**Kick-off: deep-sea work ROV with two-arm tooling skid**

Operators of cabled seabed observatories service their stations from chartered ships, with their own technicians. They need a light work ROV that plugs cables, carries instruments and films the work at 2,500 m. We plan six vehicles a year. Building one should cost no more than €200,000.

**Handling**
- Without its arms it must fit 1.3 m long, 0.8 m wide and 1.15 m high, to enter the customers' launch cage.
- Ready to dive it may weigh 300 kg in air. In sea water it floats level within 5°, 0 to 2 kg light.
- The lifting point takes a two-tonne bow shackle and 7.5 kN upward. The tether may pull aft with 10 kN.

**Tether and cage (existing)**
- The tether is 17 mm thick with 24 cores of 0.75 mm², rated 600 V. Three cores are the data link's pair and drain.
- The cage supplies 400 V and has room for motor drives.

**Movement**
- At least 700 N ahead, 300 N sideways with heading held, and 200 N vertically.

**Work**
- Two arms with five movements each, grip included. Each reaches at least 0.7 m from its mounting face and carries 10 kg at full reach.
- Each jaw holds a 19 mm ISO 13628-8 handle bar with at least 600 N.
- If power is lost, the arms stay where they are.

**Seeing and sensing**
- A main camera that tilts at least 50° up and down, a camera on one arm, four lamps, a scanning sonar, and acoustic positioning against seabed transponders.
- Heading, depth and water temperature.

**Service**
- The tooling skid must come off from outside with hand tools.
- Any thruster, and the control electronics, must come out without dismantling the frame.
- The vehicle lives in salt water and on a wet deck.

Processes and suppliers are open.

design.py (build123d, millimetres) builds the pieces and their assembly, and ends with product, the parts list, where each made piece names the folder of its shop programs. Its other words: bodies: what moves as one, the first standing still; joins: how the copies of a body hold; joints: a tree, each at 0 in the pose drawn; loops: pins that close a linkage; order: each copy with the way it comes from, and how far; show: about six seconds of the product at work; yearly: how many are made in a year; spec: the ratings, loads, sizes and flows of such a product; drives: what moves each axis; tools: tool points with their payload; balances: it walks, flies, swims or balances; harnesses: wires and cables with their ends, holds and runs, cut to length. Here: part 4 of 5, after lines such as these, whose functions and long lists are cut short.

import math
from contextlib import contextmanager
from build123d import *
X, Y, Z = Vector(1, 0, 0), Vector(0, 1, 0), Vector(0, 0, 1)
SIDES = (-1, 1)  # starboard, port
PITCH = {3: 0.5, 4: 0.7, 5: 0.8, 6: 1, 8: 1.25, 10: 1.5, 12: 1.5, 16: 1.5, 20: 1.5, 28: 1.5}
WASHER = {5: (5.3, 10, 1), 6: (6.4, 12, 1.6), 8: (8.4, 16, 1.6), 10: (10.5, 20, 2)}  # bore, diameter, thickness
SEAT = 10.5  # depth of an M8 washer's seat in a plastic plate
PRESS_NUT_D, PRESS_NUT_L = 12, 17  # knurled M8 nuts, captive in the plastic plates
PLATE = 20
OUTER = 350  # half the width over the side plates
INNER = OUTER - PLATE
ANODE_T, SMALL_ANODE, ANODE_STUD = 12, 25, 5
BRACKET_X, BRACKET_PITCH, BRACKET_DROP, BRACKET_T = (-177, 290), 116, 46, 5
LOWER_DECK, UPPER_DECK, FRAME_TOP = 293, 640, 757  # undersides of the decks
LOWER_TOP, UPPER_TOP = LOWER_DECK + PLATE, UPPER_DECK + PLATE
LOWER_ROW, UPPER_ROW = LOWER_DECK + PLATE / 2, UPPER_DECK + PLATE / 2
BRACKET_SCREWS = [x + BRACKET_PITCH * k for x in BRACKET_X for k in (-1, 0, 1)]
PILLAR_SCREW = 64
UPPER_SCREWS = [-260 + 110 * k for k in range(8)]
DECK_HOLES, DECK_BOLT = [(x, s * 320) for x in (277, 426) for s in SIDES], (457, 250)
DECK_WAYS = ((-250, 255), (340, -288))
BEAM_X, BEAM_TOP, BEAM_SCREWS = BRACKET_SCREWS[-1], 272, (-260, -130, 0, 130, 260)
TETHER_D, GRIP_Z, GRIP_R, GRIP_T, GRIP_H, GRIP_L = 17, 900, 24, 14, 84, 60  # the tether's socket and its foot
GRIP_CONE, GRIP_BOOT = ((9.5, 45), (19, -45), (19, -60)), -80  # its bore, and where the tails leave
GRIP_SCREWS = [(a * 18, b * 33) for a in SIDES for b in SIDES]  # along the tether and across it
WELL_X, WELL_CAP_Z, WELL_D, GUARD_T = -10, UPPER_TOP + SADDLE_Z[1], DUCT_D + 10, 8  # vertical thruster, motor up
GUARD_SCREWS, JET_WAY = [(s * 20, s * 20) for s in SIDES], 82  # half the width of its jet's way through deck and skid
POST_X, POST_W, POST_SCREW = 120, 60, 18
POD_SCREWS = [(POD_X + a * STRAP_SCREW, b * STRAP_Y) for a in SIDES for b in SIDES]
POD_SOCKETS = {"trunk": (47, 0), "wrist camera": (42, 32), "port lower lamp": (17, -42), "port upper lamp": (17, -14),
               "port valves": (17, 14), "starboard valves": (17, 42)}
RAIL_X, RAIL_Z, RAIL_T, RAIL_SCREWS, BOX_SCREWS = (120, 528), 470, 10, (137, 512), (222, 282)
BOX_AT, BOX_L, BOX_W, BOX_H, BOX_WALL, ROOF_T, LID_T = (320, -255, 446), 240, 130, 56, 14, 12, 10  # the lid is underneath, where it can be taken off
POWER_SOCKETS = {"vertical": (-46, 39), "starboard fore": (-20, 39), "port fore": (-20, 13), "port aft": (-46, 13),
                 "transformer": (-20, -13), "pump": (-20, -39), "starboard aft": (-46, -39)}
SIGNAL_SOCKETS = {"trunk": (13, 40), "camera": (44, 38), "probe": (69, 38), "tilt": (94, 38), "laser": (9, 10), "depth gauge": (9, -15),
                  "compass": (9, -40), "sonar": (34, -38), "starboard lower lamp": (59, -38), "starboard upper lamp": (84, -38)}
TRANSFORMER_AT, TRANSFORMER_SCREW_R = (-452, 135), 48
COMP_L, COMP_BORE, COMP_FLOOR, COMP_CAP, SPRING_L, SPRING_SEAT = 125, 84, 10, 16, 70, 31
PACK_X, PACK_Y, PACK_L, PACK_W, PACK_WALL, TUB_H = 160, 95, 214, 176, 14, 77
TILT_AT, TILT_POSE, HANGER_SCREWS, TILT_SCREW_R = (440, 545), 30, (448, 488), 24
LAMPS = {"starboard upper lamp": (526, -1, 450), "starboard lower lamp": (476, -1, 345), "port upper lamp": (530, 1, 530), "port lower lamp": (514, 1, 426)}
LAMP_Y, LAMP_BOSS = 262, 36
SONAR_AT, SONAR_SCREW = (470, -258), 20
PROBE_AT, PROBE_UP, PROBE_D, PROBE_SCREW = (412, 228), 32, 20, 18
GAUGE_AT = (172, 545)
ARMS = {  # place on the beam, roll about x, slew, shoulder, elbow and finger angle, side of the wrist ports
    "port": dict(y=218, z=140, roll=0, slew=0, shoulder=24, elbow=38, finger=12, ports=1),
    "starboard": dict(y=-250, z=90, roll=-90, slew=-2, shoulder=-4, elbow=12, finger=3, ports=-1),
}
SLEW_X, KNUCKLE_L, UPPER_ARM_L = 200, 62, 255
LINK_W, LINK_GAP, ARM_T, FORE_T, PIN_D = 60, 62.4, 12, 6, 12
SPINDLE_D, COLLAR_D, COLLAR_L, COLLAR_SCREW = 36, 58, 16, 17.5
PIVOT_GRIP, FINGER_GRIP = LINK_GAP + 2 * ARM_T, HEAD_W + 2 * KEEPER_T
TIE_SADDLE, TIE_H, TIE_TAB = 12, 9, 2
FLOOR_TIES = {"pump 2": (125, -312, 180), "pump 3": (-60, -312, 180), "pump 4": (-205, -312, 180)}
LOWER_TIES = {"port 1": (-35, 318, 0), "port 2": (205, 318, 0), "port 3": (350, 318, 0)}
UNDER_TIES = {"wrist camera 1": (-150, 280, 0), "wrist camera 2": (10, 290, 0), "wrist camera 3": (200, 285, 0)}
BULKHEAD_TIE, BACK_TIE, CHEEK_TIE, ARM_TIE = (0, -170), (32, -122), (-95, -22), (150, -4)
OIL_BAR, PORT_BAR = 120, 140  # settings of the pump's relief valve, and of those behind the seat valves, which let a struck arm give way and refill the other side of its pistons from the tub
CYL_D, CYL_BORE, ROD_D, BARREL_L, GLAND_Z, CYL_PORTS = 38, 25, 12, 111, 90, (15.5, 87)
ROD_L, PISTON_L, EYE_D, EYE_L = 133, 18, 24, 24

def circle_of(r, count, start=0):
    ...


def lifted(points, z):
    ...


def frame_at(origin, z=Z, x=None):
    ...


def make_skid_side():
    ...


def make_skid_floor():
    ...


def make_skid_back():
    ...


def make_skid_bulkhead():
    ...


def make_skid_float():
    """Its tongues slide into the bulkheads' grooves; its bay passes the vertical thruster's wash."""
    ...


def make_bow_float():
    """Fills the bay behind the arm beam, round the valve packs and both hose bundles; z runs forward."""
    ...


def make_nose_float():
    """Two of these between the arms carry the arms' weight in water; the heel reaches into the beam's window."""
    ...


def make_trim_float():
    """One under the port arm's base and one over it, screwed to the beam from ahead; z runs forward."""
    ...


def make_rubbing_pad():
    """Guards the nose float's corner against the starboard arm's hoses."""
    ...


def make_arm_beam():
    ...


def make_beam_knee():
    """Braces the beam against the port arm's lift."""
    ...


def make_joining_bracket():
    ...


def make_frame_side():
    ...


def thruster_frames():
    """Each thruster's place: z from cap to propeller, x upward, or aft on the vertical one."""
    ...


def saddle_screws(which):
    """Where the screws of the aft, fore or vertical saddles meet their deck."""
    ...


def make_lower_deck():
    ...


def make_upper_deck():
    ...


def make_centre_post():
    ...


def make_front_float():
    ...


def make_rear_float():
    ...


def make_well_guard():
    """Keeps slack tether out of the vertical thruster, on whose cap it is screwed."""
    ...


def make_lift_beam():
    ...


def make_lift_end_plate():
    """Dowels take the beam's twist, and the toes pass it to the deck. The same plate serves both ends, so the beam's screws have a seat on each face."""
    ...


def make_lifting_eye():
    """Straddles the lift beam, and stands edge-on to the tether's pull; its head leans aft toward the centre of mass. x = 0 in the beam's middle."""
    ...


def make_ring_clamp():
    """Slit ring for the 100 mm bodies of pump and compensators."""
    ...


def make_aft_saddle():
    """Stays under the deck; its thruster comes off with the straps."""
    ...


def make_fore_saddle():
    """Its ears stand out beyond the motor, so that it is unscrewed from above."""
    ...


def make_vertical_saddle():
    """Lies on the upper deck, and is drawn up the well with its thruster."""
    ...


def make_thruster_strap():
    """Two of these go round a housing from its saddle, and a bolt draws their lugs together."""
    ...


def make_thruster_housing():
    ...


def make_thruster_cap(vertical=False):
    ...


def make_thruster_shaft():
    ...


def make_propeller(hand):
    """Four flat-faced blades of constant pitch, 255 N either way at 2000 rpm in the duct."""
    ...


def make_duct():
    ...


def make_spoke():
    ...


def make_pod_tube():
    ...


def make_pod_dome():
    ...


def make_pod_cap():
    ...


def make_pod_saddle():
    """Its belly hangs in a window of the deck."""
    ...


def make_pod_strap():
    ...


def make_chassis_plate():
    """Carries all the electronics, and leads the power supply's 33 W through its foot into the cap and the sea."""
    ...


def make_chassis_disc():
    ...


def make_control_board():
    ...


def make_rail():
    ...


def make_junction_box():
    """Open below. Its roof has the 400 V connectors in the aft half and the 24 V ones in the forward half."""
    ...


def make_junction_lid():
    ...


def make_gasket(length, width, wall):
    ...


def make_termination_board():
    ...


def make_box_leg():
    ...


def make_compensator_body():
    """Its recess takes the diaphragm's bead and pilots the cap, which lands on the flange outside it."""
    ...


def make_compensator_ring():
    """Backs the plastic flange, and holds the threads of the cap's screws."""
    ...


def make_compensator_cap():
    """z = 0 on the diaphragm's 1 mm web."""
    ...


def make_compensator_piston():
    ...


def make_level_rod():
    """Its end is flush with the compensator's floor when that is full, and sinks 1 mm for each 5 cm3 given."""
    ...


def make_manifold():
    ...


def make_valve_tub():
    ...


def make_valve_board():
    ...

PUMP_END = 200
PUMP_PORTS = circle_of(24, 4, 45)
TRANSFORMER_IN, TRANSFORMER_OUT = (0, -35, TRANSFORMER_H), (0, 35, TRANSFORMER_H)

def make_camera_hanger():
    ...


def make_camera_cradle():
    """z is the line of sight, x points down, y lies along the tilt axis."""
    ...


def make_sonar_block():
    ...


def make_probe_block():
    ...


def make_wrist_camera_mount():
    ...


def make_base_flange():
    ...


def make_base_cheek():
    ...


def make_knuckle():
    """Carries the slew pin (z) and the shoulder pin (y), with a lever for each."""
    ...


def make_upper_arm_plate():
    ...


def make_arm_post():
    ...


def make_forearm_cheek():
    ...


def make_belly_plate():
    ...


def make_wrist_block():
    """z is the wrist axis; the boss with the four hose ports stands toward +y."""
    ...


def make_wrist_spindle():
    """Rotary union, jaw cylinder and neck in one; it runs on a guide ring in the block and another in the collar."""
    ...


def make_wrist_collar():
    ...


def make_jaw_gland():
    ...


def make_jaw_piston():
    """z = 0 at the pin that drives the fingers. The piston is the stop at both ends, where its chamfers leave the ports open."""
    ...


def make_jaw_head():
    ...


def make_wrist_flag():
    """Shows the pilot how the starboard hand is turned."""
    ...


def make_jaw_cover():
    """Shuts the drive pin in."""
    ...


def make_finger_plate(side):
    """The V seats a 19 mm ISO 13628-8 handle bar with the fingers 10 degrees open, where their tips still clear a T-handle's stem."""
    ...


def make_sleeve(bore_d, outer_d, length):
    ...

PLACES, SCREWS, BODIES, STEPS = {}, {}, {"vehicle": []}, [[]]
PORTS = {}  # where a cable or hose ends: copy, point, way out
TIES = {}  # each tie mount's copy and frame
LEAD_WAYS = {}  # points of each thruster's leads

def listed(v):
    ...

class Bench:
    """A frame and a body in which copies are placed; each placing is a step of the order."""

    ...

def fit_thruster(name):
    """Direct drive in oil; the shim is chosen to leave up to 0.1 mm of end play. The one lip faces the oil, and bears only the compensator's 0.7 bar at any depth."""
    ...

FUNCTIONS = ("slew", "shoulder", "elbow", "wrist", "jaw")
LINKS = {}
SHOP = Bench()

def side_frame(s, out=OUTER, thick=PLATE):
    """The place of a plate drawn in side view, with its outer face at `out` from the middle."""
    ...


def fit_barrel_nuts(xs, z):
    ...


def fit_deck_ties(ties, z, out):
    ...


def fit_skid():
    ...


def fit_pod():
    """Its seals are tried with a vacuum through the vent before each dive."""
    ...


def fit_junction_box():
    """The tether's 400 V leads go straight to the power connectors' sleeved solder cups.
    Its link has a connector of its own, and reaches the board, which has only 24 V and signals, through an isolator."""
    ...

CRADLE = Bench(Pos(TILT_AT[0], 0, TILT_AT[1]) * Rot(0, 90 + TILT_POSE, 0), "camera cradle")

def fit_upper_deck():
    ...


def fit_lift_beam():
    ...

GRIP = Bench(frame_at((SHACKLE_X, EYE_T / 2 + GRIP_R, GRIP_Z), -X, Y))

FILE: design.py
def fit_tether_socket():
    """It stays on the tether."""
    socket, potting = GRIP.place("Tether socket"), GRIP.place("Tether potting")
    GRIP.step([socket, potting], X, 60)
    GRIP.screws("Cap", 8, 30, [(GRIP_T - GRIP_R, y, z) for z, y in GRIP_SCREWS], -X)
    for name, at, out in (("tether end", (0, 0, 150), Z), ("power tail", (6, 0, GRIP_BOOT), -Z), ("line tail", (-10, 0, GRIP_BOOT), -Z)):
        GRIP.port(name, potting, at, out)


def fit_vehicle():
    SHOP.press_nuts(lifted(saddle_screws("fore") + POD_SCREWS, LOWER_DECK), -Z, SHOP.put("Lower deck", Pos(0, 0, LOWER_DECK)))
    fit_barrel_nuts([*BRACKET_SCREWS, PILLAR_SCREW], LOWER_ROW)
    fit_deck_ties(LOWER_TIES, LOWER_TOP, Z)
    fit_deck_ties(UNDER_TIES, LOWER_DECK, -Z)
    fit_pod()
    fit_thruster("starboard fore")
    fit_thruster("port fore")
    SHOP.put("Centre post", Pos(POST_X, 0, 0) * side_frame(1, PLATE / 2), Z, 200)
    SHOP.screws("Sems", 8, 30, [(POST_X + s * POST_SCREW, 0, LOWER_DECK + SEAT) for s in SIDES], Z)
    with Bench(frame_at((*PROBE_AT, LOWER_TOP + PROBE_UP), X, Z)).group("probe", X, 150) as probe:
        probe.put("Probe block")
        probe.port("probe", probe.put("Temperature probe", Location(), -Z, 100), (0, 0, -100), -Z)
        probe.screws("Set", 5, 16, [(PROBE_D / 2 + 16, 0)], -X)
    probe.screws("Sems", 8, 40, [(-PLATE - PROBE_UP, s * PROBE_SCREW) for s in SIDES], X)
    SHOP.screws("Button", 6, 35, [(*DECK_BOLT, LOWER_TOP)], -Z)
    SHOP.put("Lock nut M6", frame_at((*DECK_BOLT, LOWER_DECK), -Z), -Z, 20)
    fit_junction_box()
    with SHOP.group("upper deck", Z, 420):
        fit_upper_deck()
    SHOP.screws("Sems", 8, 30, [(POST_X + s * POST_SCREW, 0, UPPER_TOP - SEAT) for s in SIDES], -Z)
    for s in SIDES:
        SHOP.put("Frame side", side_frame(s), s * Y)
        SHOP.bolts("Button", 8, 60, [(x, s * OUTER, UPPER_ROW) for x in UPPER_SCREWS] + [(PILLAR_SCREW, s * OUTER, LOWER_ROW)], -s * Y)
        SHOP.put("Joining bracket", [Pos(x, 0, LOWER_ROW) * side_frame(s, OUTER + BRACKET_T, BRACKET_T) for x in BRACKET_X], s * Y)
        SHOP.screws("Button", 8, 65, [(x, s * (OUTER + BRACKET_T), LOWER_ROW) for x in BRACKET_SCREWS], -s * Y)
    gauge = Bench(frame_at((GAUGE_AT[0], 34 - INNER, GAUGE_AT[1]), -Y, X))
    gauge.port("depth gauge", gauge.put("Depth gauge", Location(), [Y * 45, -X * 110, Z * 80]), (-20, 22, 14), Y)
    SHOP.bolts("Button", 8, 35, [(x, -OUTER, z) for x, z in (GAUGE_AT, *[(x, RAIL_Z) for x in RAIL_SCREWS])], Y)
    for name, (x, s, z) in LAMPS.items():
        lamp = Bench(frame_at((x, s * LAMP_Y, z), X, s * Y))
        lamp.put("Lamp spacer", frame_at((LAMP_BOSS, 0), X), Z, 100)
        body = lamp.place("Lamp")
        lamp.step([body, lamp.place("Lamp glass", Pos(0, 0, 52))], Z, 200)
        lamp.port(name, body, *(((0, 11, -70), Y) if name == "starboard upper lamp" else ((0, 0, -78), -Z)))  # an angled plug clears the junction box
        lamp.bolts("Button", 8, 65, [(OUTER - LAMP_Y, 0)], -X)
    fit_lift_beam()
    fit_thruster("vertical")
    guard = Bench(thruster_frames()["vertical"] * frame_at((0, 0, 0), -Z, Y))
    guard.put("Well guard", Location(), Z, 240)
    guard.screws("Cap", 4, 20, lifted(GUARD_SCREWS, GUARD_T), -Z)


fit_skid()
with SHOP.group("vehicle", Z):
    fit_vehicle()
for s in SIDES:  # the brackets stay on the vehicle, whose deck so keeps all its screws; their lower twelve free the skid from outside
    for length, xs in ((30, BRACKET_SCREWS[:-1]), (40, [BEAM_X])):
        SHOP.screws("Button", 8, length, [(x, s * (OUTER + BRACKET_T), LOWER_ROW - BRACKET_DROP) for x in xs], -s * Y)
fit_tether_socket()


# ---------------------------------------------------------------- pins of the connectors

def motor_pins(name):
    tag = "".join(word[0] for word in name.upper().split())
    return f"{tag}_U", f"{tag}_V", f"{tag}_W", "PE"


def bus_pins(supply, *more):
    return supply, "GND", "BUS_A", "BUS_B", *more


LINK, VIDEO1, VIDEO2 = ("LINK_P", "LINK_N", "LINK_SCREEN"), ("VIDEO1_P", "VIDEO1_N"), ("VIDEO2_P", "VIDEO2_N")
TRUNK_PINS = ("BOX_24V", "STBD_LAMPS", "GND", *LINK, *VIDEO1, "BUS_A", "BUS_B", "LASER", "LEAK_BOX")
BOX_PINS = {
    **{name: motor_pins(name) for name in thruster_frames()},
    **{name: bus_pins("AUX_24V") for name in ("compass", "depth gauge", "sonar", "tilt", "probe")},
    **{name: ("BOX_24V", "STBD_LAMPS") for name in LAMPS if name.startswith("starboard")},
    "pump": ("L1", "L2", "L3", "PE"), "transformer": ("MAINS_A", "MAINS_B", "PE"), "trunk": TRUNK_PINS,
    "camera": bus_pins("AUX_24V", *VIDEO1), "laser": ("AUX_24V", "LASER"), "leak": ("LEAK_BOX", "GND"), "link": LINK,
}
TETHER_PINS = (*[net for name in POWER_SOCKETS for net in BOX_PINS[name][:-1]], "PE")
LINE_PINS = ("LINE_P", "LINE_N", "LINE_SCREEN")  # the link on the tether's side of the isolator
POD_PINS = {
    **{name: ("LAMP_24V", "PORT_LAMPS") for name in LAMPS if name.startswith("port")},
    "trunk": TRUNK_PINS, "supply": ("AC_A", "AC_B", "PE"), "wrist camera": ("SKID_24V", "GND", *VIDEO2),
    "port valves": bus_pins("PORT_24V"), "starboard valves": bus_pins("STBD_24V"), "leak": ("LEAK_POD", "GND"),
    "supply out": ("+24V", "+24V", "GND", "GND"), "multiplexer": bus_pins("MUX_24V", *LINK, *VIDEO1, *VIDEO2),
}
BOX_HEADERS = {name: f"J{k}" for k, name in enumerate((*SIGNAL_SOCKETS, "leak", "link"), 1)}
POD_HEADERS = {name: f"J{k}" for k, name in enumerate(("supply out", "multiplexer", *POD_SOCKETS, "leak"), 1)}
VALVE_PINS = bus_pins("VALVE_24V")
PLUGS = {  # each voltage has its own key or shell; plugs of one kind carry their socket's number on a sleeve
    "Power connector": ("M12 power", "power key, for 400 V only; numbered sleeves"),
    "Supply connector": ("M17", "the larger shell, for 110 V only"),
    "Signal connector": ("M12", "signal key, for 24 V only; numbered sleeves"),
    "Pod connector": ("M12", "signal key, for 24 V only; numbered sleeves"),
    "Trunk connector": ("M23", "the only one of its size on the box"),
    "Pod trunk connector": ("M23", "the only one of its size on the pod"),
    "Link connector": ("M12 power", "a key of its own"),
    "Tether connector": ("M40", "the only one of its size"),
}

# ---------------------------------------------------------------- wiring
# Rails:  five three-phase lines, 0 to 400 V, 2 A (5.5 A peak), one from each inverter, by the tether to its thruster
#         400 V three-phase, 2.3 A, by three cores of the tether to the pump motor
#         400 V single-phase, 1 A, by two more to the transformer, so that the instruments run on while the pump stands
#         110 V, 3.2 A, from the transformer by the supply cable and its own leads to the pod's power supply
#         24 V, 10 A, from the power supply by the control board's six fuses to multiplexer, lamps, cameras, sensors, tilt and valve packs
# Drives: thrusters: sensorless inverters with sine filters in the launch cage, after its transformer, thruster cables;
#         they start each rotor open-loop with an impressed current, and follow its back voltage from 150 rpm
#         the aft pair lies 132 mm above the fore pair, and the mixer sets them against each other to cancel the vertical thruster's pitch
#         pump: its own contactor in the cage, closed only while the arms work, pump cable
#         arm cylinders, wrists and jaws: one valve each, switched by the valve boards, valve cables; tilt: its own driver, tilt cable
#         lamps and laser: the control board's three transistors, lamp cables
# Inputs: compass, depth gauge, sonar and probe on the RS-485 bus; leak probes in pod and junction box on the control board
#         both cameras by screened pairs on the multiplexer, whose link is the tether's screened twisted pair, behind a 4 kV isolator
# Earth:  the tether's earth core has its screw in the junction box; each power connector joins its earth contact to its shell and so to its housing
# Fuses:  breakers of 6 A and an insulation monitor in the cage; transformer and power supply have their own
# Stop:   the button on the deck cabinet opens the umbilical's contactor; the valves then shut and hold hinges and jaws, but a loaded wrist may creep until it has its brake
# Deck cabinet, umbilical and launch cage are left out, and of the tether's 150 m one and a half are drawn

HARNESSES = []
CUT_LENGTHS = {
    "starboard aft motor leads": (155,),
    "starboard fore motor leads": (155,),
    "port aft motor leads": (155,),
    "port fore motor leads": (155,),
    "vertical motor leads": (155,),
    "starboard pack leads": (105,),
    "port pack leads": (105,),
    "supply in leads": (100,),
    "pod supply out leads": (65,),
    "pod multiplexer leads": (45,),
    "pod port lower lamp leads": (55,),
    "pod port upper lamp leads": (50,),
    "pod port valves leads": (50,),
    "pod starboard valves leads": (55,),
    "pod leak leads": (150,),
    "box laser leads": (45,),
    "box depth gauge leads": (45,),
    "box compass leads": (50,),
    "box sonar leads": (45,),
    "box starboard lower lamp leads": (40,),
    "box starboard upper lamp leads": (45,),
    "box leak leads": (65,),
    "pod trunk leads": (50,),
    "pod wrist camera leads": (55,),
    "box vertical leads": (60,),
    "box starboard fore leads": (75,),
    "box port fore leads": (75,),
    "box port aft leads": (48,),
    "box transformer leads": (90,),
    "box pump leads": (120,),
    "box starboard aft leads": (105,),
    "box earth lead": (60,),
    "box line leads": (65,),
    "box link lead": (145,),
    "box trunk leads": (55,),
    "box camera leads": (45,),
    "box probe leads": (45,),
    "box tilt leads": (45,),
    "tether": (1515,),
    "power tail": (615,),
    "line tail": (615,),
    "aft loom": (100, 125, 117, 116, 130, 180, 185, 340, 465),
    "starboard aft cable": (225, 110, 205),
    "fore loom": (115, 140, 175, 184, 145, 130, 430),
    "compass cable": (140,),
    "tilt cable": (120,),
    "skid power loom": (210, 250, 530, 195, 150, 175, 535, 270),
    "camera loom": (180, 360, 190, 270),
    "starboard lamp loom": (180, 120, 190, 185),
    "depth gauge cable": (235,),
    "sonar cable": (110,),
    "port loom": (250, 150, 155, 210, 200, 190, 190),
    "supply cable": (370,),
    "valve loom": (320, 425, 315, 290),
    "starboard arm hoses": (100, 83, 120, 140, 135, 220, 150, 285, 170, 230, 185, 175, 205, 182, 220, 195, 240, 180, 260, 185, 195, 215, 350, 200),
    "starboard supply hose": (570,),
    "starboard return hose": (605,),
    "port arm hoses": (100, 85, 115, 140, 130, 220, 150, 285, 165, 230, 185, 170, 205, 195, 220, 180, 240, 185, 260, 180, 230, 215, 360, 200, 310, 170, 200, 210, 200),
    "port supply hose": (435,),
    "port return hose": (420,),
    "pump oil hose": (195,),
    "reserve oil hose": (430,),
    "junction box oil hose": (160,),
    "vertical oil hose": (190,),
    "port aft oil hose": (195,),
    "starboard aft oil hose": (160, 200, 265),
    "starboard fore oil hose": (280,),
    "port fore oil hose": (285,),
}
CORE_COLOURS = ("brown", "blue", "black", "grey", "white", "violet", "red", "orange", "pink", "yellow", "green", "turquoise")
MOTOR_CABLE, TRANSFORMER_CABLE, TRUNK_CABLE = ("4x0.75 orange PUR cable 600 V", 6.4), ("3x0.75 black PUR cable 600 V", 6), ("12x0.5 orange screened PUR cable, twisted pairs", 9.6)
BUS_CABLE, VALVE_CABLE, LAMP_CABLE = ("4x0.25 orange PUR cable, twisted pairs", 4.6), ("4x0.5 black PUR cable, twisted pairs", 5.8), ("2x0.75 black PUR cable", 6)
CAMERA_CABLE, PENCIL_CABLE, LASER_CABLE = ("6x0.14 black screened robot cable, twisted pairs", 5), ("4x0.14 black screened robot cable, twisted pairs", 4), ("2x0.14 black robot cable", 3.2)
TETHER = ("24x0.75 yellow PUR tether cable 600 V with aramid braid, the link a screened twisted pair with its drain", TETHER_D)
POWER_TAIL, LINE_TAIL = ("21x0.75 black PUR cable 600 V", 14), ("3x0.75 black screened PUR cable 600 V, a twisted pair and its drain", 6.4)
LINK_CABLE = ("3x0.14 grey screened PTFE cable, a twisted pair and its drain", 2.6)
ARM_HOSE, MAIN_HOSE, OIL_HOSE = ("black microbore hydraulic hose, 400 bar", 5), ("black hydraulic hose, 250 bar", 9), ("black PU oil hose", 6)
AMPS = {
    **dict.fromkeys(thruster_frames(), 2), **dict.fromkeys(LAMPS, 1.25), **dict.fromkeys(("compass", "depth gauge", "probe", "laser", "leak"), 0.05),
    "pump": 2.3, "transformer": 1, "supply": 3.2, "supply out": 5, "trunk": 3.9, "port valves": 1.7, "starboard valves": 1.7,
    "tilt": 0.85, "camera": 0.25, "sonar": 0.2, "multiplexer": 0.2, "wrist camera": 0.1,
}


def carried(net, amps):
    return 0.05 if net.startswith(("PE", "BUS", "LINK", "LINE", "VIDEO", "LASER", "LEAK")) else amps


def core_colour(net, pin):
    return "green-yellow" if net == "PE" else CORE_COLOURS[(pin - 1) % len(CORE_COLOURS)]


def black(cable):
    return cable[0].replace("orange", "black"), cable[1]


class Loom:
    """One harness; its points are given in the bench's frame, and its runs take their lengths from CUT_LENGTHS in turn."""

    def __init__(self, name, after=None):
        self.entry = {"name": name, **({"after": after} if after else {}), "ends": {}, "holds": {}, "runs": [], "wires": [], "cables": []}
        self.lengths = iter(CUT_LENGTHS.get(name, ()))
        HARNESSES.append(self.entry)

    def end(self, name, by, **more):
        self.entry["ends"][name] = {**PORTS[name], "by": by, **more}

    def header(self, ref, board, **more):
        self.entry["ends"][ref] = {"board": board, "ref": ref, **more}

    def hold(self, name, at, along, bench=SHOP, **how):
        self.entry["holds"][name] = {**how, "at": bench.point(at), "along": bench.way(Vector(along).normalized())}

    def tie(self, name, across):
        """A tie on the mount of that name, round a bundle so many mm across."""
        copy, mount = TIES[name]
        self.hold(name, (TIE_SADDLE, 0, TIE_H + across / 2), X, mount, tie=copy)

    def run(self, *stations, cover=None):
        via = []
        for station in stations[:-1]:
            via += [station, next(self.lengths, 0)] if isinstance(station, str) else [list(station)]
        self.entry["runs"].append({"via": [*via, stations[-1]], **({"cover": cover} if cover else {})})

    def cable(self, kind, a, b, nets, amps):
        for name in (a, b):
            if "connector" not in PORTS[name].get("on", ""):
                self.end(name, "mould" if "on" in PORTS[name] else "open")
            else:  # moulded subsea plugs of these sizes
                shell, keyed = PLUGS[PORTS[name]["on"].split("-")[0]]
                self.end(name, f"{shell} {len(nets)}", keyed=keyed)
        self.cores(kind, a, b, nets, amps)

    def cores(self, kind, a, b, nets, amps):
        cores = [[net, str(k), str(k), core_colour(net, k), carried(net, amps)] for k, net in enumerate(nets, 1)]
        self.entry["cables"].append({"kind": kind[0], "d": kind[1], "from": a, "to": b, "cores": cores})

    def from_box(self, kind, socket, to):
        self.cable(kind, f"box {socket}", to, BOX_PINS[socket], AMPS[socket])

    def from_pod(self, kind, socket, to):
        self.cable(kind, f"pod {socket}", to, POD_PINS[socket], AMPS[socket])

    def hose(self, kind, a, b):
        self.end(a, "fitting")
        self.end(b, "fitting")
        self.entry["cables"].append({"kind": kind[0], "d": kind[1], "from": a, "to": b})

    def leads(self, a, b, nets, size, amps):
        self.entry["wires"] += [[net, f"{a}.{k}", f"{b}.{k}", f"{size} {core_colour(net, k)}", carried(net, amps)] for k, net in enumerate(nets, 1)]


def wire_housings():
    """The leads inside thrusters and valve packs. A thruster's are soldered with its cap held off, and then lie half a turn round the wall."""
    for name in thruster_frames():
        loom = Loom(f"{name} motor leads", f"@{name} rotor")
        loom.end(f"{name} insert", "solder")
        loom.end(f"{name} winding", "lead")
        loom.leads(f"{name} insert", f"{name} winding", motor_pins(name)[:3], "AWG20 PTFE 600 V", AMPS[name])
        loom.run(f"{name} insert", *LEAD_WAYS[name], f"{name} winding")
    for k, side in enumerate(("starboard", "port"), 1):
        loom = Loom(f"{side} pack leads", f"Valve board-{k}")
        loom.header("J1", f"Valve board-{k}")
        loom.end(f"{side} pack insert", "solder")
        loom.leads("J1", f"{side} pack insert", VALVE_PINS, "AWG22 PTFE", AMPS[f"{side} valves"])
        loom.run("J1", f"{side} pack insert")


def wire_flying_leads(name, start, board, ref, nets, size, amps, *way):
    """A connector's leads get their housing after the connector has been screwed in."""
    loom = Loom(f"{name} leads", "Video multiplexer-1" if board == "Control board-1" else board)
    loom.end(start, "lead")
    loom.header(ref, board, fitted_in_place="connector" in PORTS[start]["on"], keyed="numbered sleeves")
    loom.leads(start, ref, nets, size, amps)
    loom.run(start, *way, ref)


def wire_pod_inside():
    loom = Loom("supply in leads", "@chassis plate")
    loom.end("pod supply insert", "lead")
    loom.end("supply in", "screw")
    loom.leads("pod supply insert", "supply in", POD_PINS["supply"], "AWG18 PTFE 600 V", 3.2)
    loom.run("pod supply insert", "supply in", cover="twisted")
    for name, ref in POD_HEADERS.items():
        size = {"supply out": "AWG18", "trunk": "AWG20", "multiplexer": "AWG24", "leak": "AWG26"}.get(name, "AWG22")
        wire_flying_leads(f"pod {name}", name if name in ("supply out", "multiplexer") else f"pod {name} insert", "Control board-1", ref, POD_PINS[name], f"{size} PTFE", AMPS[name])


def wire_box_inside():
    for name in POWER_SOCKETS:
        loom = Loom(f"box {name} leads", "Termination board-1")
        loom.end(f"tether {name}", "lead")
        loom.end(f"box {name} insert", "solder")
        loom.leads(f"tether {name}", f"box {name} insert", BOX_PINS[name][:-1], "AWG20 PTFE 600 V", AMPS[name])
        loom.run(f"tether {name}", f"box {name} insert")
    loom = Loom("box earth lead", "Termination board-1")
    loom.end("tether earth", "lead")
    loom.end("earth screw", "ring M4", row=listed(-Z))
    loom.leads("tether earth", "earth screw", ["PE"], "AWG18 PTFE 600 V", 0.05)
    loom.run("tether earth", "earth screw")
    loom = Loom("box line leads", "Termination board-1")
    loom.end("isolator in", "lead")
    loom.end("box line insert", "solder")
    loom.leads("isolator in", "box line insert", LINE_PINS, "AWG22 PTFE 600 V", 0.05)
    loom.run("isolator in", "box line insert", cover="twisted")
    loom, ref = Loom("box link lead", "Termination board-1"), BOX_HEADERS["link"]
    loom.end("isolator out", "lead")
    loom.header(ref, "Termination board-1")
    loom.cores(LINK_CABLE, "isolator out", ref, LINK, 0.05)
    loom.run("isolator out", ref)
    for name in (*SIGNAL_SOCKETS, "leak"):
        size = {"trunk": "AWG20", "leak": "AWG26"}.get(name, "AWG22")
        wire_flying_leads(f"box {name}", f"box {name} insert", "Termination board-1", BOX_HEADERS[name], BOX_PINS[name], f"{size} PTFE", AMPS[name])


def wire_tether():
    """From its socket it streams free over the float, well above the aft ducts; its cores go on unloaded as two tails, power and link apart."""
    loom = Loom("tether")
    PORTS["launch cage"] = {"at": [-855, 450, 10], "out": listed(Z)}
    loom.cable(TETHER, "tether end", "launch cage", TETHER_PINS + LINE_PINS, AMPS["pump"])
    loom.run("tether end", (-220, 80, 915), (-480, 220, 830), (-760, 390, 450), "launch cage")
    loom = Loom("power tail")
    loom.cable(POWER_TAIL, "power tail", "box tether", TETHER_PINS, AMPS["pump"])
    loom.run("power tail", (285, -30, 910), (255, -160, 915), (236, -228, 830), "box tether")
    loom = Loom("line tail")
    loom.cable(LINE_TAIL, "line tail", "box line", LINE_PINS, 0.05)
    loom.run("line tail", (255, -30, 890), (262, -170, 892), (256, -228, 830), (258, -236, 680), "box line")


def wire_box():
    loom = Loom("aft loom")
    loom.from_box(MOTOR_CABLE, "vertical", "vertical thruster")
    loom.from_box(MOTOR_CABLE, "port aft", "port aft thruster")
    loom.from_box(TRUNK_CABLE, "trunk", "pod trunk")
    for name in ("aft 1", "aft 2", "aft 3", "aft 4"):
        loom.tie(name, 16)
    for name in ("vertical", "port aft", "trunk"):
        loom.run(f"box {name}", "aft 1")
    loom.run("aft 1", "aft 2", "aft 3", "aft 4", (25, 122, 595), (-15, 132, 555), "port aft thruster")
    loom.run("aft 2", (30, -172, 612), (-18, -168, 660), (-12, -160, 730), "vertical thruster")
    loom.run("aft 4", (25, 140, 565), (-30, 185, 495), (-55, 265, 470), (-115, 312, 452), "pod trunk")

    loom = Loom("starboard aft cable")
    loom.from_box(MOTOR_CABLE, "starboard aft", "starboard aft thruster")
    for name in ("starboard aft 1", "starboard aft 2"):
        loom.tie(name, MOTOR_CABLE[1])
    loom.run("box starboard aft", (250, -300, 625), "starboard aft 1", "starboard aft 2", (5, -170, 615), (-15, -135, 575), "starboard aft thruster")

    loom = Loom("fore loom")
    loom.tie("fore 1", 12)
    loom.tie("fore 2", 10)
    for side in ("starboard", "port"):
        loom.from_box(black(MOTOR_CABLE), f"{side} fore", f"{side} fore thruster")
        loom.run(f"box {side} fore", "fore 1")
    loom.run("fore 1", "starboard fore thruster")
    loom.run("fore 1", (300, -105, 606), (272, -60, 612), "fore 2", "port fore thruster")
    loom.from_box(black(BUS_CABLE), "probe", "probe")
    loom.run("box probe", "fore 1")
    loom.run("fore 2", (275, 140, 540), (262, 222, 390), "probe")

    loom = Loom("skid power loom")
    loom.from_box(MOTOR_CABLE, "pump", "pump motor")
    loom.from_box(TRANSFORMER_CABLE, "transformer", "transformer")
    for name in ("pump 1", *FLOOR_TIES):
        loom.tie(name, 13)
    for name in ("pump", "transformer"):
        loom.run(f"box {name}", (314, -310, 595), (333, -338, 540), "pump 1")
    loom.run("pump 1", (DECK_WAYS[1][0] - 8, DECK_WAYS[1][1] - 14, LOWER_ROW), (276, -310, 163), *FLOOR_TIES)
    loom.run("pump 4", "pump motor")
    loom.tie("back", TRANSFORMER_CABLE[1])
    loom.run("pump 4", (-400, -300, 80), (-485, -220, 180), "back", (-470, 50, 245), "transformer")

    loom = Loom("camera loom")
    loom.tie("camera", 8)
    for name, kind in (("camera", CAMERA_CABLE), ("laser", LASER_CABLE)):
        loom.from_box(kind, name, f"tilting {name}")
        loom.run(f"box {name}", "camera", f"tilting {name}")

    loom = Loom("starboard lamp loom")
    loom.tie("lamps", 11)
    for name in ("starboard upper lamp", "starboard lower lamp"):
        loom.from_box(LAMP_CABLE, name, name)
        loom.run(f"box {name}", (440, -308, 570), "lamps", name)

    for name in ("compass", "depth gauge", "sonar", "tilt"):
        loom = Loom(f"{name} cable")
        loom.from_box(BUS_CABLE, name, name)
        loom.run(f"box {name}", name)


def wire_pod():
    loom = Loom("port loom")
    for name in ("port 1", "port 2", "port 3"):
        loom.tie(name, 12)
    loom.hold("pillar", (488, INNER - 7, 385), (1, 0, 3), tie="Frame side-2")
    loom.run("port 1", "port 2", "port 3", "pillar", cover="ties")
    for name in ("port upper lamp", "port lower lamp"):
        loom.from_pod(LAMP_CABLE, name, name)
        loom.run(f"pod {name}", "port 1")
        loom.run("pillar", name)

    loom = Loom("supply cable")
    loom.from_pod(TRANSFORMER_CABLE, "supply", "transformer out")
    loom.run("pod supply", (*DECK_WAYS[0], LOWER_ROW), (-400, 195, 250), "transformer out")

    loom = Loom("valve loom")
    loom.tie("valves", 11)
    for s, side in zip(SIDES, ("starboard", "port")):
        loom.from_pod(VALVE_CABLE, f"{side} valves", f"{side} pack")
        loom.run(f"pod {side} valves", (DECK_WAYS[0][0] + 10 * s, 245, LOWER_ROW), "valves", f"{side} pack")


def wire_arm(side, s):
    """Ten hoses from the valve pack; six go on in a spiral wrap under the shoulder, with the wrist camera's cable on the port arm."""
    loom, ports = Loom(f"{side} arm hoses", "@pump"), ARMS[side]["ports"]
    base, upper, plates = LINKS[side]
    over, under = f"{side} over", f"{side} under"
    loom.hold("pack", (300, s * 250, 125), (1, -0.6 if s > 0 else 0, 0))
    loom.hold("beam", (-SLEW_X - PLATE, -108, 0), X, base)
    loom.tie(over, 10)
    loom.tie(under, 17)
    loom.hold("arm", (ARM_TIE[0], ports * (LINK_GAP + ARM_T) / 2, -27), X, upper, tie=plates[ports > 0])
    guides = {"shoulder B": [base.point(55, 18, 80)], "elbow": [upper.point(205, 58 * ports, 20)], "wrist": [upper.point(235, 60 * ports, -8)], "jaw": [upper.point(235, 60 * ports, -8)]}
    for function, start in zip(FUNCTIONS, ("beam", over, "arm", "arm", "arm")):
        for line in "AB":
            loom.hose(ARM_HOSE, f"{side} {function} valve {line}", f"{side} {function} {line}")
            loom.run(f"{side} {function} valve {line}", "pack")
            loom.run(start, *guides.get(function, guides.get(f"{function} {line}", ())), f"{side} {function} {line}")
    loom.run("pack", "beam", base.point(-165, -85, -50), base.point(-125, -32, -62), under, base.point(60, 20, -75), "arm", cover="spiral")
    loom.run("beam", base.point(-165, -85, 50), base.point(-125, -32, 60), over, cover="ties")
    if side == "port":
        loom.from_pod(PENCIL_CABLE, "wrist camera", "wrist camera")
        ties = [name for name in UNDER_TIES if name.startswith("wrist camera")]
        for name in ties:
            loom.tie(name, PENCIL_CABLE[1])
        for last in (loom.entry["ends"]["pod wrist camera"], *[loom.entry["holds"][name] for name in ties]):
            last["after"] = "@vehicle"
        loom.run("pod wrist camera", (-255, 270, LOWER_ROW), *ties, (265, 295, 200), "pack")
        loom.run("arm", "wrist camera")


def wire_skid():
    """The hydraulics are plumbed on the open floor, before the skid has its sides and float."""
    for s, side, supply, back in ((-1, "starboard", 1, 0), (1, "port", 2, 3)):
        wire_arm(side, s)
        for line, port in (("supply", supply), ("return", back)):
            loom = Loom(f"{side} {line} hose", "@pump")
            loom.hose(MAIN_HOSE, f"pump {port}", f"{side} {line}")
            loom.run(f"pump {port}", f"{side} {line}")


def wire_compensators():
    """The valve tubs breathe through the return hoses, and the transformer through its own bladder; every other oil-filled housing has its hose."""
    ways = {"pump": (), "reserve": ((-535, 130, 70), (-535, -90, 70)), "junction box": (), "vertical": (), "port aft": ((-10, 195, 580), (-50, 165, 585)),
            "starboard aft": ("oil 1", "oil 2", (-100, -120, 575)), "starboard fore": ((278, 30, 540), (168, -24, 440)), "port fore": ((278, 100, 540), (168, 25, 440))}
    for name, way in ways.items():
        loom = Loom(f"{name} oil hose")
        loom.hose(OIL_HOSE, f"{name} feed", f"{name} oil")
        for station in way:
            if station in TIES:
                loom.tie(station, OIL_HOSE[1])
        loom.run(f"{name} feed", *way, f"{name} oil")


wire_housings()
wire_pod_inside()
wire_box_inside()
wire_tether()
wire_box()
wire_pod()
wire_skid()
wire_compensators()


# ---------------------------------------------------------------- parts list

ALUMINIUM, STAINLESS, ACETAL, BRONZE = "aluminium 6061-T6", "stainless steel 316", "acetal (POM)", "phosphor bronze"
FOAM = "foam"  # epoxy syntactic foam, 416 kg/m3, rated to 3000 m, which takes paint
PIN_STEEL = "stainless steel 17-4PH"
LAMINATE = "phenolic laminate"
GLIDE = "filled PTFE on rubber NBR"
BUSH_PLASTIC = "filled PPS with solid lubricant"  # does not swell in water
ANODISED = "#17191b anodised"
BLACK, BLACK_PLASTIC, CREAM, WHITE, STEEL, YELLOW = "#17191b paint", "black plastic", "#e4e4d2 plastic", "#eef2f4 plastic", "stainless steel", "#e6c619 paint"


def thread(male, m, start, way, length):
    return {"male": male, "d": m, "pitch": PITCH[m], "from": listed(Vector(start)), "to": listed(Vector(start) + way * length)}


def tapped(m, points, way, length):
    return [thread(False, m, p, way, length) for p in points]


def made(material, finish, **more):
    return {"material": material, "finish": finish, **more}


def bought(name, material, finish, grams, threads=()):
    return {"bought": name, "material": material, "finish": finish, "grams": grams, **({"threads": list(threads)} if threads else {})}


def standard(name, material=STAINLESS, finish=STEEL):
    return {"bought": name, "material": material, "finish": finish}


def standard_screw(kind, m, length):
    if kind == "Sems":
        return {**standard(f"socket head cap screw {m} x {length} with captive washer, DIN 6900, A4"), "threads": [thread(True, m, (0, 0, 0), -Z, length - WASHER[m][2])]}
    return standard({"Cap": "ISO4762", "Button": "ISO7380", "Set": "ISO4026"}[kind] + f" M{m}x{length}")


MOTOR = "frameless three-phase motor 85 x 46, bore 51, 400 V, 2 A, 4.8 N m, 2000 rpm"
WRIST_MOTOR = "bearingless hydraulic gerotor motor 10 cm3, 140 bar, 15 N m at 120 bar, manifold mount, tang shaft, with pressure shaft seal and drain check valves"
TILT_ACTUATOR = "oil-filled worm rotary actuator 24 V 20 W, 10 N m, 3000 m"
CAMERA = "subsea colour zoom camera 24 V 6 W, 3000 m"
LAMP = "subsea LED lamp 24 V 30 W, 3000 m"
BEACON = "acoustic positioning beacon with its own battery, 3000 m"
TERMINATION = "potted cone termination for 17 mm aramid tether, with bend restrictor and two tails, 10 kN, fitted and proof-loaded by the tether's maker"

PIECES = {
    "Skid side": made("HDPE", WHITE),
    "Skid floor": made("HDPE", WHITE),
    "Skid back": made("HDPE", WHITE),
    "Skid bulkhead": made("HDPE", BLACK_PLASTIC),
    "Skid float": made(FOAM, "#e0701e paint"),
    "Bow float": made(FOAM, BLACK),
    "Nose float": made(FOAM, BLACK),
    "Trim float": made(FOAM, BLACK),
    "Rubbing pad": made("PVC", WHITE),
    "Arm beam": made(ALUMINIUM, ANODISED),
    "Beam knee": made("HDPE", BLACK_PLASTIC),
    "Joining bracket": made(STAINLESS, STEEL),
    "Frame side": made("PP", CREAM),
    "Lower deck": made("PP", CREAM),
    "Upper deck": made("PP", CREAM),
    "Centre post": made("PP", BLACK_PLASTIC),
    "Front float": made(FOAM, YELLOW),
    "Rear float": made(FOAM, YELLOW),
    "Well guard": made("PA12", BLACK_PLASTIC),
    "Lift beam": made(ALUMINIUM, ANODISED),
    "Lift end plate": made(ALUMINIUM, ANODISED),
    "Lifting eye": made(ALUMINIUM, ANODISED),
    "Short clamp": made(ACETAL, BLACK_PLASTIC),
    "Aft saddle": made(ACETAL, BLACK_PLASTIC),
    "Fore saddle": made(ACETAL, BLACK_PLASTIC),
    "Vertical saddle": made(ACETAL, BLACK_PLASTIC),
    "Thruster strap": made(ACETAL, BLACK_PLASTIC),
    "Thruster housing": made(ALUMINIUM, ANODISED),
    "Green thruster housing": made(ALUMINIUM, "#3f9a35 anodised", folder="thruster_housing"),
    "Red thruster housing": made(ALUMINIUM, "#8a1f1a anodised", folder="thruster_housing"),  # red for port
    "Thruster cap": made(ALUMINIUM, "aluminium"),
    "Black thruster cap": made(ALUMINIUM, ANODISED, folder="thruster_cap"),
    "Vertical thruster cap": made(ALUMINIUM, ANODISED),
    "Thruster shaft": made(STAINLESS, STEEL),
    "Right propeller": made("PA12", BLACK_PLASTIC),
    "Left propeller": made("PA12", BLACK_PLASTIC),
    "Duct": made("PA12", "#1c3a8c plastic"),
    "Black duct": made("PA12", BLACK_PLASTIC, folder="duct"),
    "Spoke": made(STAINLESS, STEEL),
    "Pod tube": made(ALUMINIUM, ANODISED),
    "Pod dome": made(ALUMINIUM, "#24282c anodised"),
    "Pod cap": made(ALUMINIUM, ANODISED),
    "Pod strap": made("HDPE", BLACK_PLASTIC),
    "Pod saddle": made("HDPE", BLACK_PLASTIC),
    "Chassis plate": made(ALUMINIUM, "aluminium"),
    "Chassis disc": made("aluminium 5052-H32", "aluminium"),
    "Control board": made("FR4", "green"),
    "Rail": made(ALUMINIUM, "aluminium"),
    "Junction box": made(ALUMINIUM, ANODISED),
    "Junction lid": made(ALUMINIUM, ANODISED),
    "Lid gasket": made("rubber NBR", "black rubber"),
    "Termination board": made("FR4", "green"),
    "Box leg": made(ALUMINIUM, ANODISED),
    "Compensator body": made(ACETAL, BLACK_PLASTIC),
    "Compensator cap": made(ALUMINIUM, ANODISED),
    "Compensator piston": made(ACETAL, BLACK_PLASTIC),
    "Level rod": made(ACETAL, "white plastic"),
    "Compensator ring": made(STAINLESS, STEEL),
    "Manifold": made(ALUMINIUM, ANODISED),
    "Valve tub": made(ALUMINIUM, ANODISED),
    "Tub gasket": made("rubber NBR", "black rubber"),
    "Valve board": made("FR4", "green"),
    "Camera hanger": made("PP", CREAM),
    "Camera cradle": made(ALUMINIUM, ANODISED),
    "Sonar block": made("PP", CREAM),
    "Probe block": made(ACETAL, "#1f5a48 plastic"),
    "Lamp spacer": made(ALUMINIUM, ANODISED),
    "Wrist camera mount": made(ALUMINIUM, ANODISED),
    "Base flange": made(ALUMINIUM, ANODISED),
    "Base cheek": made(ALUMINIUM, ANODISED),
    "Knuckle": made(ALUMINIUM, ANODISED),
    "Upper arm plate": made(ALUMINIUM, ANODISED),
    "Arm post": made(ALUMINIUM, ANODISED),
    "Forearm cheek": made(ALUMINIUM, ANODISED),
    "Belly plate": made("aluminium 5052-H32", ANODISED),
    "Wrist block": made(ALUMINIUM, ANODISED),
    "Wrist spindle": made(STAINLESS, "blackened steel"),
    "Wrist collar": made(ALUMINIUM, ANODISED),
    "Neck guard": made(ACETAL, BLACK_PLASTIC),
    "Jaw gland": made(BRONZE, "bronze"),
    "Jaw piston": made(STAINLESS, STEEL),
    "Jaw head": made(ALUMINIUM, ANODISED),
    "Jaw cover": made("aluminium 5052-H32", "aluminium"),
    "Black jaw cover": made("aluminium 5052-H32", ANODISED, folder="jaw_cover"),
    "Wrist flag": made("aluminium 5052-H32", "aluminium"),
    "Finger plate": made(STAINLESS, STEEL),
    "Black finger plate": made(STAINLESS, "blackened steel"),
    "Outer finger hub": made(BRONZE, "bronze"),
    "Inner finger hub": made(BRONZE, "bronze"),
    "Outer finger stay": made(STAINLESS, STEEL),
    "Inner finger stay": made(STAINLESS, STEEL),
    "Short sleeve": made(LAMINATE, BLACK_PLASTIC),
    "Long sleeve": made(LAMINATE, BLACK_PLASTIC),
    "Cylinder barrel": made(ALUMINIUM, ANODISED, threads=[thread(False, 28, (0, 0, BARREL_L), -Z, 10.4)]),
    "Cylinder gland": made(ALUMINIUM, ANODISED, threads=[thread(True, 28, (0, 0, 10), Z, 8.3)]),
    "Piston rod": made(STAINLESS, STEEL, threads=[thread(True, 10, (0, 0, 13 - EYE_L), -Z, 10.3)]),
    "Rod eye": made(STAINLESS, "blackened steel", threads=[thread(False, 10, (0, 0, -EYE_L), Z, 16)]),
    "Stator": bought(MOTOR, "laminated silicon steel and copper", "copper", 860),
    "Rotor": bought(MOTOR, "steel ring with neodymium magnets", "nickel", 355),
    "Bearing 6001 inner ring": {"bought": "BEARING 6001"},
    "Bearing 6001 outer ring": {"bought": "BEARING 6001"},
    "Bearing 6002 inner ring": {"bought": "BEARING 6002"},
    "Bearing 6002 outer ring": {"bought": "BEARING 6002"},
    "Shaft seal": bought("pressure rotary shaft seal 15 x 26 x 7, short lip, 5 bar at 2000 rpm, FKM, stainless spring", "rubber FKM", "black rubber", 5),
    "Seal track": bought("ground zirconia shaft sleeve 12 x 15 x 22, Ra 0.2", "ceramic", "white plastic", 8),
    "Circlip": {**bought("circlip DIN 472 26 x 1.2, stainless", "stainless spring steel", STEEL, 1), "flexible": True},
    "Cap seal": standard("ORING 80x3", "rubber NBR", "black rubber"),
    "Pod seal": standard("ORING 138x3.53", "rubber NBR", "black rubber"),
    "Gland seal": standard("ORING 21.5x2", "rubber NBR", "black rubber"),
    "Port seal": standard("ORING 4x1.5", "rubber NBR", "black rubber"),
    "Piston seal": bought("double-acting piston seal ISO 7425-1 25 x 20.1 x 2.2, 400 bar", GLIDE, "black rubber", 0.6),
    "Rod seal": bought("double-acting rod seal ISO 7425-2 12 x 16.9 x 2.2, 400 bar", GLIDE, "black rubber", 0.4),
    "Union seal": bought("double-acting rotary seal 36 x 31.1 x 2.2, 300 bar", GLIDE, "black rubber", 0.9),
    "Rod wiper": bought("vented press-in rod wiper 12 x 18 x 3.5, NBR on a stainless ring", "rubber NBR", "black rubber", 1),
    "Jaw seal": standard("ORING 18.5x2", "rubber NBR", "black rubber"),
    "Flanged bush": bought("flanged plain bush 12 x 14 x 9, flange 20, plastic, underwater grade", BUSH_PLASTIC, "dark grey plastic", 0.8),
    "Eye bush": bought("plain bush 12 x 14 x 10, plastic, underwater grade", BUSH_PLASTIC, "dark grey plastic", 0.6),
    "Thrust washer": bought("PTFE thrust washer 36.2 x 41 x 1", "PTFE", "white plastic", 0.6),
    "Split guide ring": bought("split guide ring 36 x 32.9 x 3.8, fabric composite", LAMINATE, "#6b5a3c plastic", 0.8),
    "Split piston guide ring": bought("split guide ring 25 x 21.9 x 3.8, carbon-filled PTFE", "PTFE", "dark grey plastic", 0.9),
    "Split rod guide ring": bought("split guide ring 12 x 15.1 x 3.8, carbon-filled PTFE", "PTFE", "dark grey plastic", 0.5),
    "Drive pin": standard("ISO2338 5x28"),
    "Cheek dowel": standard("ISO2338 6x20"),
    "Saddle peg": standard("ISO2338 10x20"),
    "Pod peg": standard("ISO2338 6x16"),
    "Lift dowel": bought("hardened dowel pin ISO 8734 10 x 35, 17-4PH H1025", PIN_STEEL, STEEL, 21),
    "Jaw pin": bought("ground dowel pin 6 m6 x 45, 17-4PH hardened and overaged H1075", PIN_STEEL, STEEL, 10),
    "Cradle pin": standard("ISO2338 12x40"),
    "Lever pin": bought("ground dowel pin 12 m6 x 60, 17-4PH hardened and overaged H1075", PIN_STEEL, STEEL, 53),
    "Pivot pin": bought("clevis pin DIN 1445 12 x 86.4, M10 end, 17-4PH H1075", PIN_STEEL, STEEL, 95, [thread(True, 10, (0, 0, -PIVOT_GRIP), -Z, 17)]),
    "Finger pin": bought("clevis pin DIN 1445 8 x 53, M6 end, 17-4PH H1075", PIN_STEEL, STEEL, 26, [thread(True, 6, (0, 0, -FINGER_GRIP), -Z, 11)]),
    "Set collar": bought("set collar DIN 705 A 12, A4", STAINLESS, STEEL, 24, tapped(6, [(11, 0, 6)], -X, 5)),
    "Bearing shim": bought("shim ring 12 x 16, 0.3 to 0.7 thick as measured", STAINLESS, STEEL, 0.4),
    "Trim weight": bought("coated lead trim weight 1 kg", "lead", BLACK, 1000),
    "Anode": bought("zinc disc anode 50 x 12", "zinc", "zinc steel", 165),
    "Small anode": bought("zinc anode 25 x 25", "zinc", "zinc steel", 80),
    "Button anode": bought("zinc button anode, hexagon 13 x 8, on a stud M4", "zinc", "zinc steel", 9, [thread(True, 4, (0, 0, 0), -Z, ANODE_STUD)]),
    "Lock nut M5": standard("ISO7040 M5"),
    "Lock nut M6": standard("ISO7040 M6"),
    "Lock nut M8": standard("ISO7040 M8"),
    "Lock nut M10": standard("ISO7040 M10"),
    "Washer M5": standard("ISO7089 M5"),
    "Washer M6": standard("ISO7089 M6"),
    "Washer M8": standard("ISO7089 M8"),
    "Washer M10": standard("ISO7089 M10"),
    "Float washer": bought("large washer ISO 7093 M10, A4", STAINLESS, STEEL, 12),
    "Barrel nut": bought("cross dowel barrel nut M8, 12 x 20, slotted, A4", STAINLESS, STEEL, 13, tapped(8, [(0, -6, 0)], Y, 12)),

    "Press nut": bought("knurled press-in flange nut for plastics M8, 12 x 17, A4", STAINLESS, STEEL, 13, tapped(8, [(0, 0, 2)], -Z, PRESS_NUT_L + 2)),
    "Tie mount": bought("screw-on cable tie mount, M4, for ties to 7 mm", "PA6", BLACK_PLASTIC, 1.4),
    "Spacer M3": bought("nylon spacer sleeve 3.2 x 6 x 8", "PA6", "white plastic", 0.2),
    "Oil plug M5": bought("screw plug M5 with seal, 200 bar, A4", STAINLESS, STEEL, 2, [thread(True, 5, (0, 0, 0), -Z, 5)]),
    "Bleed screw": bought("bleed screw M5 with seal, hexagon 8, A4", STAINLESS, STEEL, 4, [thread(True, 5, (0, 0, 0), -Z, 5)]),
    "Oil plug M12": bought("screw plug DIN 908 M12 x 1.5 with seal, A4", STAINLESS, STEEL, 14, [thread(True, 12, (0, 0, 0), -Z, 12)]),
    "Vent plug": bought("vent and vacuum test plug M12 x 1.5 with O-ring, 3000 m", STAINLESS, STEEL, 14, [thread(True, 12, (0, 0, 0), -Z, 12)]),
    "Pod relief valve": bought("housing relief valve M12 x 1.5, opens outward at 0.7 bar, 3000 m", STAINLESS, STEEL, 32, [thread(True, 12, (0, 0, 0), -Z, 12)]),
    "Oil relief valve": bought("relief valve M5 with seal, 1 bar", STAINLESS, STEEL, 7, [thread(True, 5, (0, 0, 0), -Z, 5)]),
    "Fill coupling": bought("self-sealing fill coupling M8 with seal and cap", STAINLESS, STEEL, 30, [thread(True, 8, (0, 0, 0), -Z, 8)]),
    "Port relief valve": bought(f"direct-acting relief and anti-cavitation cartridge M8 with seals, {PORT_BAR} bar, 2 l/min", STAINLESS, STEEL, 11, [thread(True, 8, (0, 0, 0), -Z, 8)]),
    "Hose end M5": bought("hose end with swivel nut on a stud adapter M5 with seal, 200 bar", STAINLESS, STEEL, 7, [thread(True, 5, (0, 0, 0), -Z, 5)]),
    "Hose end M8": bought("hose end with swivel nut on a stud adapter M8 with seal, 200 bar", STAINLESS, STEEL, 15, [thread(True, 8, (0, 0, 0), -Z, 8)]),
    "Hose end M12": bought("hose end with swivel nut on a stud adapter M12 x 1.5 with seal, 200 bar", STAINLESS, STEEL, 48, [thread(True, 12, (0, 0, 0), -Z, 10)]),
    "Banjo": bought("banjo hose end M5 with bolt and seals, 200 bar", STAINLESS, STEEL, 11, [thread(True, 5, (0, 0, 0), -Z, 5)]),
    "Signal connector": bought("subsea bulkhead connector M12, signal key, flying leads, 60 V, 2 A, 3000 m", STAINLESS, BLACK_PLASTIC, 40, [thread(True, 12, (0, 0, 0), -Z, 12)]),
    "Power connector": bought("subsea bulkhead connector M12, power key, solder cups, earthed shell, 600 V, 10 A, 3000 m", STAINLESS, BLACK_PLASTIC, 40, [thread(True, 12, (0, 0, 0), -Z, 12)]),
    "Pod connector": bought("subsea bulkhead connector M12, signal key, long insert, flying leads, 60 V, 2 A, 3000 m", STAINLESS, BLACK_PLASTIC, 45, [thread(True, 12, (0, 0, 0), -Z, 12)]),
    "Supply connector": bought("subsea bulkhead connector M17, thread M16 x 1.5, flying leads, earthed shell, 300 V, 10 A, 3000 m", STAINLESS, BLACK_PLASTIC, 75, [thread(True, 16, (0, 0, 0), -Z, 12)]),
    "Trunk connector": bought("subsea bulkhead connector M23, thread M20 x 1.5, 12 contacts, flying leads, 60 V, 8 A, 3000 m", STAINLESS, BLACK_PLASTIC, 95, [thread(True, 20, (0, 0, 0), -Z, 12)]),
    "Pod trunk connector": bought("subsea bulkhead connector M23, thread M20 x 1.5, 12 contacts, long insert, flying leads, 60 V, 8 A, 3000 m", STAINLESS, BLACK_PLASTIC, 110, [thread(True, 20, (0, 0, 0), -Z, 12)]),
    "Link connector": bought("subsea bulkhead connector M12, data key, 3 contacts, solder cups, earthed shell, 600 V, 3000 m", STAINLESS, BLACK_PLASTIC, 40, [thread(True, 12, (0, 0, 0), -Z, 12)]),
    "Tether connector": bought("subsea flange connector, shell size 40, with its O-ring, 21 contacts, flying leads, 600 V, 10 A, 3000 m", STAINLESS, STEEL, 380),
    "Link isolator": bought("potted data line isolating transformer 4 kV, with a gas arrester to its screws, flying leads", "epoxy resin", BLACK_PLASTIC, 18),
    "Tether socket": bought(TERMINATION, "aluminium", ANODISED, 400),
    "Tether potting": bought(TERMINATION, "epoxy resin and polyurethane", BLACK_PLASTIC, 230),
    "Compensator spring": bought("compression spring, wire 5, outer diameter 60, free length 135, 6 active coils, 5.5 N/mm, 316, electropolished", STAINLESS, STEEL, 215),
    "Diaphragm": bought("rolling diaphragm 84 x 76 with a 4 mm bead, NBR on fabric", "rubber NBR", "black rubber", 30),
    "Valve": bought("4/3 solenoid seat valve NG3, all ports shut without current, port orifices, 24 V 8 W, 160 bar, subplate, pin terminals", "steel", "blackened steel", 700),
    "Pump unit": bought(f"oil-filled hydraulic power unit 400 V 1.2 kW, gear pump 4 l/min, 140 bar, with filter and relief valve set to {OIL_BAR} bar", "aluminium", BLACK, 9500,
                        tapped(12, lifted(PUMP_PORTS, PUMP_END), -Z, 14) + tapped(12, [(0, 0, -170)], Z, 14) + tapped(5, [(-30, 0, -170)], Z, 8)),
    "Transformer": bought("oil-filled transformer 400 V to 110 V, 500 VA, fused, with its own compensating bladder, 3000 m", "aluminium", BLACK, 7000,
                          tapped(8, circle_of(TRANSFORMER_SCREW_R, 3), Z, 18) + tapped(12, [TRANSFORMER_IN], -Z, 14) + tapped(16, [TRANSFORMER_OUT], -Z, 14)),
    "Power supply": bought("baseplate-cooled power supply 110 V to 24 V 350 W, fused", "aluminium", "aluminium", 620),
    "Video multiplexer": bought("video and data multiplexer 24 V 5 W", "aluminium", BLACK, 250),
    "Leak probe": bought("potted leak probe with two gold contacts and flying leads", "epoxy resin", BLACK_PLASTIC, 1),
    "Wrist motor": bought(WRIST_MOTOR, "stainless steel", BLACK, 680),
    "Wrist motor shaft": bought(WRIST_MOTOR, "stainless steel", STEEL, 17),
    "Tilt actuator": bought(TILT_ACTUATOR, "aluminium", BLACK, 1700, tapped(5, circle_of(TILT_SCREW_R, 3, 30), Z, 14)),
    "Tilt actuator shaft": bought(TILT_ACTUATOR, "stainless steel", STEEL, 60),
    "Camera": bought(CAMERA, "aluminium", BLACK, 950),
    "Camera glass": bought(CAMERA, "glass", "#16404a plastic", 25),
    "Lamp": bought(LAMP, "aluminium", BLACK, 620, tapped(8, [(LAMP_BOSS, 0)], -X, 16)),
    "Lamp glass": bought(LAMP, "glass", "clear", 25),
    "Laser pointer": bought("subsea laser pointer 24 V 1 W, 3000 m", "stainless steel", STEEL, 260),
    "Sonar": bought("scanning sonar 24 V 5 W, RS-485, 3000 m", "aluminium", BLACK, 900, tapped(8, [(0, s * SONAR_SCREW) for s in SIDES], -Z, 17)),
    "Beacon": bought(BEACON, "stainless steel", STEEL, 1200, tapped(8, [(0, 0)], -Z, 17)),
    "Beacon transducer": bought(BEACON, "polyurethane", BLACK_PLASTIC, 300),
    "Temperature probe": bought("subsea temperature sensor 24 V 0.5 W, RS-485, 3000 m", "stainless steel", STEEL, 350),
    "Compass": bought("potted heading and attitude sensor 24 V 1 W, RS-485, 3000 m", "acetal", "white plastic", 160),
    "Depth gauge": bought("depth sensor 0 to 300 bar, 24 V 0.5 W, RS-485", "aluminium", "#24449a paint", 330, tapped(8, [(0, 0, 34)], -Z, 16)),
    "Wrist camera": bought("subsea pencil camera 24 V 2 W, 3000 m", "titanium", STEEL, 220),
}
for name, entry in PIECES.items():
    if "bought" not in entry:
        entry.setdefault("folder", name.lower().replace(" ", "_"))
# Every screw and gland that has no lock nut goes in with a threadlocker that suits its material.
PIECES.update({name: standard_screw(*size) for name, size in SCREWS.items()})


def copies(name, piece):
    return [place * piece for place in PLACES[name]]


if __name__ == "__main__":
    assembly = Compound(children=[
        *copies("Skid side", make_skid_side()),  # Skid side
        *copies("Skid floor", make_skid_floor()),  # Skid floor
        *copies("Skid back", make_skid_back()),  # Skid back
        *copies("Skid bulkhead", make_skid_bulkhead()),  # Skid bulkhead
        *copies("Skid float", make_skid_float()),  # Skid float
        *copies("Bow float", make_bow_float()),  # Bow float
        *copies("Nose float", make_nose_float()),  # Nose float
        *copies("Trim float", make_trim_float()),  # Trim float
        *copies("Rubbing pad", make_rubbing_pad()),  # Rubbing pad
        *copies("Arm beam", make_arm_beam()),  # Arm beam
        *copies("Beam knee", make_beam_knee()),  # Beam knee
        *copies("Joining bracket", make_joining_bracket()),  # Joining bracket
        *copies("Frame side", make_frame_side()),  # Frame side
        *copies("Lower deck", make_lower_deck()),  # Lower deck
        *copies("Upper deck", make_upper_deck()),  # Upper deck
        *copies("Centre post", make_centre_post()),  # Centre post
        *copies("Front float", make_front_float()),  # Front float
        *copies("Rear float", make_rear_float()),  # Rear float
        *copies("Well guard", make_well_guard()),  # Well guard
        *copies("Lift beam", make_lift_beam()),  # Lift beam
        *copies("Lift end plate", make_lift_end_plate()),  # Lift end plate
        *copies("Lifting eye", make_lifting_eye()),  # Lifting eye
        *copies("Short clamp", make_ring_clamp()),  # Short clamp
        *copies("Aft saddle", make_aft_saddle()),  # Aft saddle
        *copies("Fore saddle", make_fore_saddle()),  # Fore saddle
        *copies("Vertical saddle", make_vertical_saddle()),  # Vertical saddle
        *copies("Thruster strap", make_thruster_strap()),  # Thruster strap
        *copies("Thruster housing", make_thruster_housing()),  # Thruster housing
        *copies("Green thruster housing", make_thruster_housing()),  # Green thruster housing
        *copies("Red thruster housing", make_thruster_housing()),  # Red thruster housing
        *copies("Thruster cap", make_thruster_cap()),  # Thruster cap
        *copies("Black thruster cap", make_thruster_cap()),  # Black thruster cap
        *copies("Vertical thruster cap", make_thruster_cap(vertical=True)),  # Vertical thruster cap
        *copies("Thruster shaft", make_thruster_shaft()),  # Thruster shaft
        *copies("Right propeller", make_propeller(1)),  # Right propeller
        *copies("Left propeller", make_propeller(-1)),  # Left propeller
        *copies("Duct", make_duct()),  # Duct
        *copies("Black duct", make_duct()),  # Black duct
        *copies("Spoke", make_spoke()),  # Spoke
        *copies("Pod tube", make_pod_tube()),  # Pod tube
        *copies("Pod dome", make_pod_dome()),  # Pod dome
        *copies("Pod cap", make_pod_cap()),  # Pod cap
        *copies("Pod strap", make_pod_strap()),  # Pod strap
        *copies("Pod saddle", make_pod_saddle()),  # Pod saddle
        *copies("Chassis plate", make_chassis_plate()),  # Chassis plate
        *copies("Chassis disc", make_chassis_disc()),  # Chassis disc
        *copies("Control board", make_control_board()),  # Control board
        *copies("Rail", make_rail()),  # Rail
        *copies("Junction box", make_junction_box()),  # Junction box
        *copies("Junction lid", make_junction_lid()),  # Junction lid
        *copies("Lid gasket", make_gasket(BOX_L, BOX_W, BOX_WALL)),  # Lid gasket
        *copies("Termination board", make_termination_board()),  # Termination board
        *copies("Box leg", make_box_leg()),  # Box leg
        *copies("Compensator body", make_compensator_body()),  # Compensator body
        *copies("Compensator cap", make_compensator_cap()),  # Compensator cap
        *copies("Compensator piston", make_compensator_piston()),  # Compensator piston
        *copies("Level rod", make_level_rod()),  # Level rod
        *copies("Compensator ring", make_compensator_ring()),  # Compensator ring
        *copies("Compensator spring", make_sleeve(50, 60, SPRING_L)),  # Compensator spring
        *copies("Manifold", make_manifold()),  # Manifold
        *copies("Valve tub", make_valve_tub()),  # Valve tub
        *copies("Tub gasket", make_gasket(PACK_L, PACK_W, PACK_WALL)),  # Tub gasket
        *copies("Valve board", make_valve_board()),  # Valve board
        *copies("Camera hanger", make_camera_hanger()),  # Camera hanger
        *copies("Camera cradle", make_camera_cradle()),  # Camera cradle
        *copies("Sonar block", make_sonar_block()),  # Sonar block
        *copies("Probe block", make_probe_block()),  # Probe block
        *copies("Lamp spacer", make_sleeve(8.5, 18, INNER - LAMP_Y - LAMP_BOSS)),  # Lamp spacer
        *copies("Wrist camera mount", make_wrist_camera_mount()),  # Wrist camera mount
        *copies("Base flange", make_base_flange()),  # Base flange
        *copies("Base cheek", make_base_cheek()),  # Base cheek
        *copies("Knuckle", make_knuckle()),  # Knuckle
        *copies("Upper arm plate", make_upper_arm_plate()),  # Upper arm plate
        *copies("Arm post", make_arm_post()),  # Arm post
        *copies("Forearm cheek", make_forearm_cheek()),  # Forearm cheek
        *copies("Belly plate", make_belly_plate()),  # Belly plate
        *copies("Wrist block", make_wrist_block()),  # Wrist block
        *copies("Wrist spindle", make_wrist_spindle()),  # Wrist spindle
        *copies("Wrist collar", make_wrist_collar()),  # Wrist collar
        *copies("Neck guard", make_sleeve(SPINDLE_D - 0.3, 48, 29)),  # Neck guard
        *copies("Jaw gland", make_jaw_gland()),  # Jaw gland
        *copies("Jaw piston", make_jaw_piston()),  # Jaw piston
        *copies("Jaw head", make_jaw_head()),  # Jaw head
        *copies("Jaw cover", make_jaw_cover()),  # Jaw cover
        *copies("Black jaw cover", make_jaw_cover()),  # Black jaw cover
        *copies("Wrist flag", make_wrist_flag()),  # Wrist flag
        *copies("Finger plate", make_finger_plate("starboard")),  # Finger plate
        *copies("Black finger plate", make_finger_plate("port")),  # Black finger plate
